**Kick-off: packed gasket for CF100 flanges**

Our customers build and run ultra-high-vacuum chambers. Every time they open a CF100 knife-edge joint they risk a leak, a dirty chamber and days of lost pumping. We want to supply the gasket, clean and singly packed: 30,000 a year, at a works cost of €5 or less, pack included.

**The joint (ISO 3669, fixed)**
- Two equal stainless flanges, 150 HV or harder.
- Recess wall 120.6 mm diameter; floor 1.2 mm below the flange face.
- Knife tip on 115.3 mm diameter, 0.65 mm below the face, falling outward at 20° to the face.
- The 100 mm tube bore must stay clear.
- Sixteen M8 bolts, lubricated, tightened to 20 N m. The flange faces should then meet.

**Service**
- Chamber pressure down to 1e-12 mbar, with air outside.
- Helium leak below 1e-10 mbar l/s.
- Bakes at 450 °C, with hydrogen in the residual gas; some joints cool to -200 °C.
- The gasket drops in by hand and must not damage the knife edges. Whether it can be used again is open.

**Store and post**
- Ready to fit after two years on a shelf, without washing.
- The storekeeper can see the gasket, and can tell a failed pack, without opening it.
- Packs lie flat in drawers 175 x 175 mm and go by letter post: 5 mm thick and 100 g at most.

**Means**

We have turning, milling, sheet-metal work, presses, welding, surface treatment and a clean assembly room. Our suppliers cover castings, forgings, metal stock, rubber and plastic mouldings, plating, fasteners and packaging.

---

## What the closed joint leaves for the seal

With the flange faces together, the knife tips are 2 x 0.65 = 1.3 mm apart. Whatever thickness I add to that becomes bite, shared by the two faces.

Outside the knife circle the closed flanges leave a pocket 2.65 mm wide, from the tip to the recess wall. With both slopes and floors its section is about 5.5 mm². The seal must nearly fill it: too little metal and no pressure builds against the wall, too much and the flanges cannot close.

The bolts set the force. At a friction factor of 0.15, 20 N m gives 20 / (0.15 x 0.008) = 16.7 kN a bolt, or 267 kN for sixteen.

## A seal that survives 450 °C

| Option | At the brief's limits | Result |
| --- | --- | --- |
| Fluorocarbon rubber | Good to about 200 °C; gives off gas | Out |
| Aluminium | At 450 °C it is at 0.77 of its absolute melting temperature and creeps; it grows 0.30 mm more than steel across the knife circle (6e-6 x 430 K x 115.3 mm) | Out |
| Silver-plated copper | Resists oxidation in the bake, but adds a plating step to every ring | Left out to spare that step; not priced |
| Bare oxygen-free copper | Grows about 17 µm/m K, as the stainless flange does | Chosen |

The copper must be oxygen-free. In ordinary copper, hot hydrogen reacts with the oxide inside the metal to form steam, which opens cracks.

The copper yields permanently, so each ring seals once. That is acceptable if the ring is cheap, and it spares the flange: the copper is 70 HV at most, against 150 HV or more for the knife.

## How thick, and how hard

I estimate the closing force as contact area times hardness. At a bite of 0.35 mm the 20° slope touches a band 0.35 / tan 20° = 0.962 mm wide. Around the knife circle, at 70 HV (686 MPa), the hardest that I allow, that gives 0.962 x 362 x 686 = 239 kN.

| Thickness | Bite a face | Closing force | Outcome |
| --- | --- | --- | --- |
| 1.5 mm | 0.10 mm | 68 kN | Displaces too little copper to reach the wall |
| 2.0 mm | 0.35 mm | 239 kN | By estimate, a nominal ring closes within the bolts' 267 kN at 70 HV |
| 2.5 mm | 0.60 mm | 410 kN | Too much for the bolts, and overfills the pocket |

I take 2.0 mm, with ±0.07 mm on the finished ring. With the flange faces together, the bite then stays between 0.315 and 0.385 mm.

The temper is quarter hard, held to 60 to 70 HV. At 82.5 HV the thickest ring would need about 310 kN, 43 kN more than the bolts give. Half-hard copper at about 95 HV would need 239 x 95 / 70 = 324 kN even for a nominal ring. Fully soft copper would close more easily, but it dents more readily in handling.

## The rim does the trapping

The rim is 120.45 mm, +0.05/-0.10, which leaves 0.10 to 0.25 mm of diametral play in the recess. The ring drops in by hand and lies within 0.125 mm of the axis. Resting on the first knife it stands 1.35 mm above the flange face, so its rim also guides the second flange.

At nominal size the two slopes displace 0.35² / tan 20° = 0.34 mm² of section. The gap at the rim takes 0.075 x 2.0 = 0.15 mm², so the copper reaches the wall and pressure builds. The largest, thickest ring has 2.60 x 2.07 = 5.4 mm² outside the knife, which still fits the pocket.

The bore is 101.8 mm. This keeps 6.75 mm of copper inside the knife circle to back up the bite, and leaves 0.9 mm a side around the tube. There are no holes or tabs, and both faces are alike, so the ring cannot be fitted the wrong way up.

## One press stroke, with the faces left alone

Turning at two minutes a ring would take 1,000 machine hours a year. A compound die cuts bore and rim in one stroke, so 30,000 rings a year and the price aim both favour the press tool. Cutting both edges together also keeps them concentric.

The cut asks little of the shape. The ring is 9.3 mm wide, well over the two thicknesses that blanking wants. With webs of 1.5 thicknesses, each ring uses 126.45 x 123.45 x 2 mm of strip, about 279 g, for a 58 g ring. The offcut therefore has to earn its value: the centre disc goes to smaller rings and the rest is remelted.

The sealing faces are the rolled strip surface. I order strip to ±0.05 mm, finer than the finished limits of ±0.07 mm and Ra 0.8, because deburring and etching use up some of both. Edges are rounded by 0.1 mm, only enough to remove the burr.

No mark is allowed between diameters 111.3 and 119.3 mm, a band 2 mm each side of the knife circle. The widest bite and the ring's play together reach 1.06 + 0.125 = 1.2 mm, so the groove stays inside it. Elsewhere scratches may be 0.02 mm deep and 0.08 mm wide. Rings are deburred and washed apart from each other.

## A pack meant to show when it has failed

A rigid box does not show a leak. A nitrogen-filled bag lets the ring slide about. A vacuum pouch holds the ring still: the atmosphere presses each film on the ring's face, about 3,200 mm², with about 320 N. If the pouch leaks, the film goes slack and anyone can see it.

The front is clear so that the ring is visible; the back has an aluminium barrier. The pouch is bought sealed on three sides, 150 x 155 mm. Its 7 mm side seams leave an opening 136 mm wide for the 120.45 mm ring. The closed-end seam lies 4.8 mm from the rim and the mouth seam 12.8 mm, so the films can drape down beside the ring before they reach a seam.

## Pieces and processes

| Piece | Material | Process |
| --- | --- | --- |
| Gasket | Oxygen-free copper, quarter hard at 60 to 70 HV, 2.0 mm | Blanked in a compound die, deburred, washed, lightly etched, dried |
| Pouch front | Clear PET/PE laminate, 0.1 mm | Bought, sealed to the back on three sides |
| Pouch back | PET/aluminium/PE laminate, 0.1 mm | Bought with the front |

## Packing order

1. Inspect both faces of the clean, dry ring under raking light.
2. Hold the ring by its edges, in powder-free gloves, and draw the slack pouch over it.
3. Pump out to 10 mbar in a chamber sealer.
4. Heat-seal the mouth 5 mm wide, then let the air back.
5. Reject any pack that is slack a day later.

## Check against the brief

| Target | Verdict |
| --- | --- |
| 30,000 a year | Not shown: one press stroke a ring, but each minute of handwork adds 500 hours a year. Cleaning, inspection and packing times have to be worked out |
| €5 works cost | Not costed; copper, offcut value, handwork and pouch have to be priced before release |
| Drops into the recess | Met: 0.10 mm play at the tightest |
| 100 mm tube clear | Met: 0.6 mm a side with the smallest bore and worst offset |
| Faces meet at 20 N m | To be tested. By estimate a nominal ring needs 239 of 267 kN at 70 HV. The thickest, hardest ring bites 0.385 mm, over a band 1.058 mm wide, and needs 1.058 x 362 x 686 = 263 kN. That leaves only 4 kN, to be proved by closing such rings at 20 N m. If they stay open, the top limit of thickness or hardness must come down. So narrow a range of hardness may cost more in strip, and the rings dent more readily than harder ones |
| Leak below 1e-10 mbar l/s | To be tested |
| 1e-12 mbar | To be tested; only bare, cleaned copper faces the vacuum |
| 450 °C and -200 °C | To be tested; expansion matches the flange |
| Knife edges unharmed | To be tested: the copper starts at 70 HV at most but hardens as it is bitten; the tips stay 1.3 mm apart |
| Two years on the shelf | Missed: even solid PET 0.1 mm thick passes about 12 cm³ of oxygen per m² a day at 1 bar, so 12 x 0.21 x 0.019 x 730 = 35 cm³ into 1 cm³ of room. The front needs a clear high-barrier layer |
| Gasket and pack failure visible | Gasket met: clear front. Pack failure missed: without that layer, sound packs go slack too |
| Drawer and letter post | Met: 150 x 155 x 2.2 mm in 175 x 175 x 5 mm, 64 g of 100 g |

Weak spots still open:
- A small, thin ring pushed fully to one side does not reach the wall opposite: it displaces 0.27 mm² and the gap takes 0.25 x 1.93 = 0.48 mm². The rim's lower limit must rise to 120.46 mm. Leak tests should include that case.
- Bare copper oxidises where the hot rim meets air, and does not suit halogens or acids. If oxide flakes off in the bake tests, the ring must be silver-plated.
- The clear front is a poorer barrier than the foil, so it limits shelf life until it is changed.
- The pouch has no label or tear notch. Single packs leave their carton, so the size must be printed on the pouch and a notch added; until then the pouch is cut open.

design.py (build123d, millimetres) builds the pieces and their assembly, and ends with product, the parts list, where each made piece names the folder of its shop programs. Its other words: joins: how the copies of a body hold; flexible: thin and springy; order: each copy with the way it comes from, and how far; yearly: how many are made in a year; spec: the ratings, loads, sizes and flows of such a product; fills: oil, gas, sand, potting or vacuum in a vessel, not drawn; tolerances: datums, sizes and fits that matter, by piece.

FILE: design.py
"""Copper gasket for CF100 knife-edge flanges, vacuum-packed in its pouch."""

from build123d import *


# Gasket: its rim centres in the CF100 flange's recess, and the knife edges bite both faces
RECESS_D = 120.6  # the CF100 flange's recess wall
KNIFE_D = 115.3  # the CF100 flange's knife edge
RECESS_PLAY = 0.15
RIM_D = round(RECESS_D - RECESS_PLAY, 2)
BORE_D = 101.8
THICKNESS = 2.0  # CF standard
EDGE_R = 0.1  # only the burr is taken off

# Sealing faces of the finished ring
THICKNESS_TOL = 0.07  # each knife edge bites 0.31 to 0.39
FACE_RA = 0.8
HARDNESS_HV = [60, 70]  # quarter hard; the bolts may not close a thick ring that is harder
TRACK_W = 4  # the band about the knife edge's circle that seals
SCRATCH_DEPTH, SCRATCH_W = 0.02, 0.08  # the most that is allowed beside that band

POUCH_W = 150
POUCH_L = 155
RING_FROM_END = 72  # the ring's centre from the closed end
FILM = 0.1
WRAP = 0.5  # the vacuum draws each film this far down the rim and the bore
RIM_DRAPE, BORE_DRAPE = 3, 5  # the films meet this far from the ring
DRAPE_SAG = 0.1
SEAM_W = 7  # sides and closed end
KNURL_PITCH = 1  # the knurl of these three seams, as ribs along them
MOUTH_SEAM_W = 5
MOUTH_LIP = 5  # loose film beyond the mouth's seam
SEAM_DEPTH = 0.03  # pressed in by the sealing bars
PACK_MBAR = 10  # left in the sealed pouch

FACE_R = (RIM_D + BORE_D) / 4  # the middle of the ring's face
MID_Z = FILM + THICKNESS / 2


def make_gasket():
    with BuildPart() as gasket:
        with BuildSketch():
            Circle(RIM_D / 2)
            Circle(BORE_D / 2, mode=Mode.SUBTRACT)
        extrude(amount=THICKNESS)
        fillet(gasket.edges().filter_by(GeomType.CIRCLE), EDGE_R)
    return gasket.part


def make_film():
    """One side of the pouch: sealing layer on z = 0, the ring's axis on z, the mouth toward -y."""
    from_end = (Align.CENTER, Align.MAX)
    with BuildPart() as film:
        with BuildSketch(), Locations((0, RING_FROM_END)):
            Rectangle(POUCH_W, POUCH_L, align=from_end)
        extrude(amount=FILM)
        # The bead over the ring, then the ring's room in it
        for skin, mode in ((FILM, Mode.ADD), (0, Mode.SUBTRACT)):
            bore, rim, top = BORE_D / 2 - skin, RIM_D / 2 + skin, THICKNESS / 2 + skin
            with BuildSketch(Plane.XZ) as bead:
                with BuildLine():
                    wrap = Polyline((bore, top - WRAP), (bore, top), (rim, top), (rim, top - WRAP))
                    inner = SagittaArc(wrap @ 0, (bore - BORE_DRAPE, skin), DRAPE_SAG)
                    outer = SagittaArc(wrap @ 1, (rim + RIM_DRAPE, skin), -DRAPE_SAG)
                    Line(inner @ 1, outer @ 1)
                make_face()
                fillet(bead.vertices().group_by(Axis.Y)[-1], EDGE_R + skin)
            revolve(axis=Axis.Z, mode=mode)
        # Heat seams: three knurled ones as bought, and the mouth's plain one after filling
        with BuildSketch(Plane.XY.offset(FILM)):
            for rib in range(1, SEAM_W // KNURL_PITCH + 1):
                for inset, mode in (((rib - 0.5) * KNURL_PITCH, Mode.ADD), (rib * KNURL_PITCH, Mode.SUBTRACT)):
                    with Locations((0, RING_FROM_END - inset)):
                        Rectangle(POUCH_W - 2 * inset, POUCH_L - inset, align=from_end, mode=mode)
            with Locations((0, RING_FROM_END - POUCH_L + MOUTH_LIP + MOUTH_SEAM_W)):
                Rectangle(POUCH_W, MOUTH_SEAM_W, align=from_end)
        extrude(amount=-SEAM_DEPTH, mode=Mode.SUBTRACT)
    return film.part


if __name__ == "__main__":
    gasket, film = make_gasket(), make_film()
    assembly = Compound(children=[
        Location((0, 0, FILM)) * gasket,  # Gasket-1
        Location((0, 0, MID_Z), (0, 180, 0)) * film,  # Pouch back-1
        Location((0, 0, MID_Z)) * film,  # Pouch front-1
    ])

POUCH = f"three-side-seal barrier pouch {POUCH_W} x {POUCH_L}, clear front, foil back"
product = {
    "name": "Copper gasket for CF100 vacuum flanges",
    "yearly": 30000,
    "pieces": {
        "Gasket": {"folder": "gasket", "material": "copper OFHC", "finish": "copper"},
        "Pouch back": {"bought": POUCH, "material": "PET", "finish": "aluminium", "grams": 3, "flexible": True},  # a laminate of PET, aluminium and PE
        "Pouch front": {"bought": POUCH, "material": "PET", "finish": "clear", "grams": 3, "flexible": True},  # a laminate of PET and PE
    },
    "joins": [["Pouch front-1", "Pouch back-1", "weld"]],  # heat seams: three come with the pouch, the mouth's is made last, under vacuum
    "fills": [{"in": "Pouch front-1", "of": "vacuum", "litres": 0.001, "mbar": PACK_MBAR}],  # the room under the drapes
    "order": [
        {"put": ["Gasket-1"], "note": "inspected, clean and dry; held by its edges, with powder-free gloves"},
        {"put": ["Pouch back-1", "Pouch front-1"], "from": [0, 1, 0], "travel": POUCH_L,
         "note": f"draw the slack pouch over the ring, open mouth first; pump out to {PACK_MBAR} mbar in a chamber sealer; "
                 f"heat-seal the mouth {MOUTH_SEAM_W} wide; reject the pack if its film is slack a day later"},
    ],
    "tolerances": {"Gasket": {
        "general": "ISO 2768-mK",
        "datums": [[0, FACE_R, 0], [RIM_D / 2, 0, THICKNESS / 2]],
        "features": [
            {"at": [RIM_D / 2, 0, THICKNESS / 2], "size": [-0.1, 0.05]},  # 0.1 to 0.25 of play in the recess
            {"at": [BORE_D / 2, 0, THICKNESS / 2], "size": [-0.13, 0.13], "position": 0.2},
            # Each sealing face is placed from the other: the thickness, which the precision-rolled strip holds
            *[{"at": [0, FACE_R, z], "place": THICKNESS_TOL, "ra": FACE_RA} for z in (0, THICKNESS)],
        ],
        "hardness_hv": HARDNESS_HV,
        "faces": f"no scratch, nick or dent between diameters {KNIFE_D - TRACK_W:g} and {KNIFE_D + TRACK_W:g}; "
                 f"elsewhere {SCRATCH_DEPTH} deep and {SCRATCH_W} wide at most",
        "inspect": "after cleaning, before packing: both faces of every ring under raking light; "
                   "sizes, Ra and hardness on five rings a lot",
    }},
    "spec": {
        # The gasket alone, between its flanges; the pouch is neither baked nor put in the chamber
        "mates": [["Gasket-1", "CF100 gasket"]],
        "vacuum": ["Gasket-1"], "wetted": ["Gasket-1"],
        "mbar": 1e-12, "bake_c": 450, "range_c": [-200, 450],
        # As packed
        "size": [POUCH_W, POUCH_L, 2 * MID_Z], "grams": 64,
    },
}
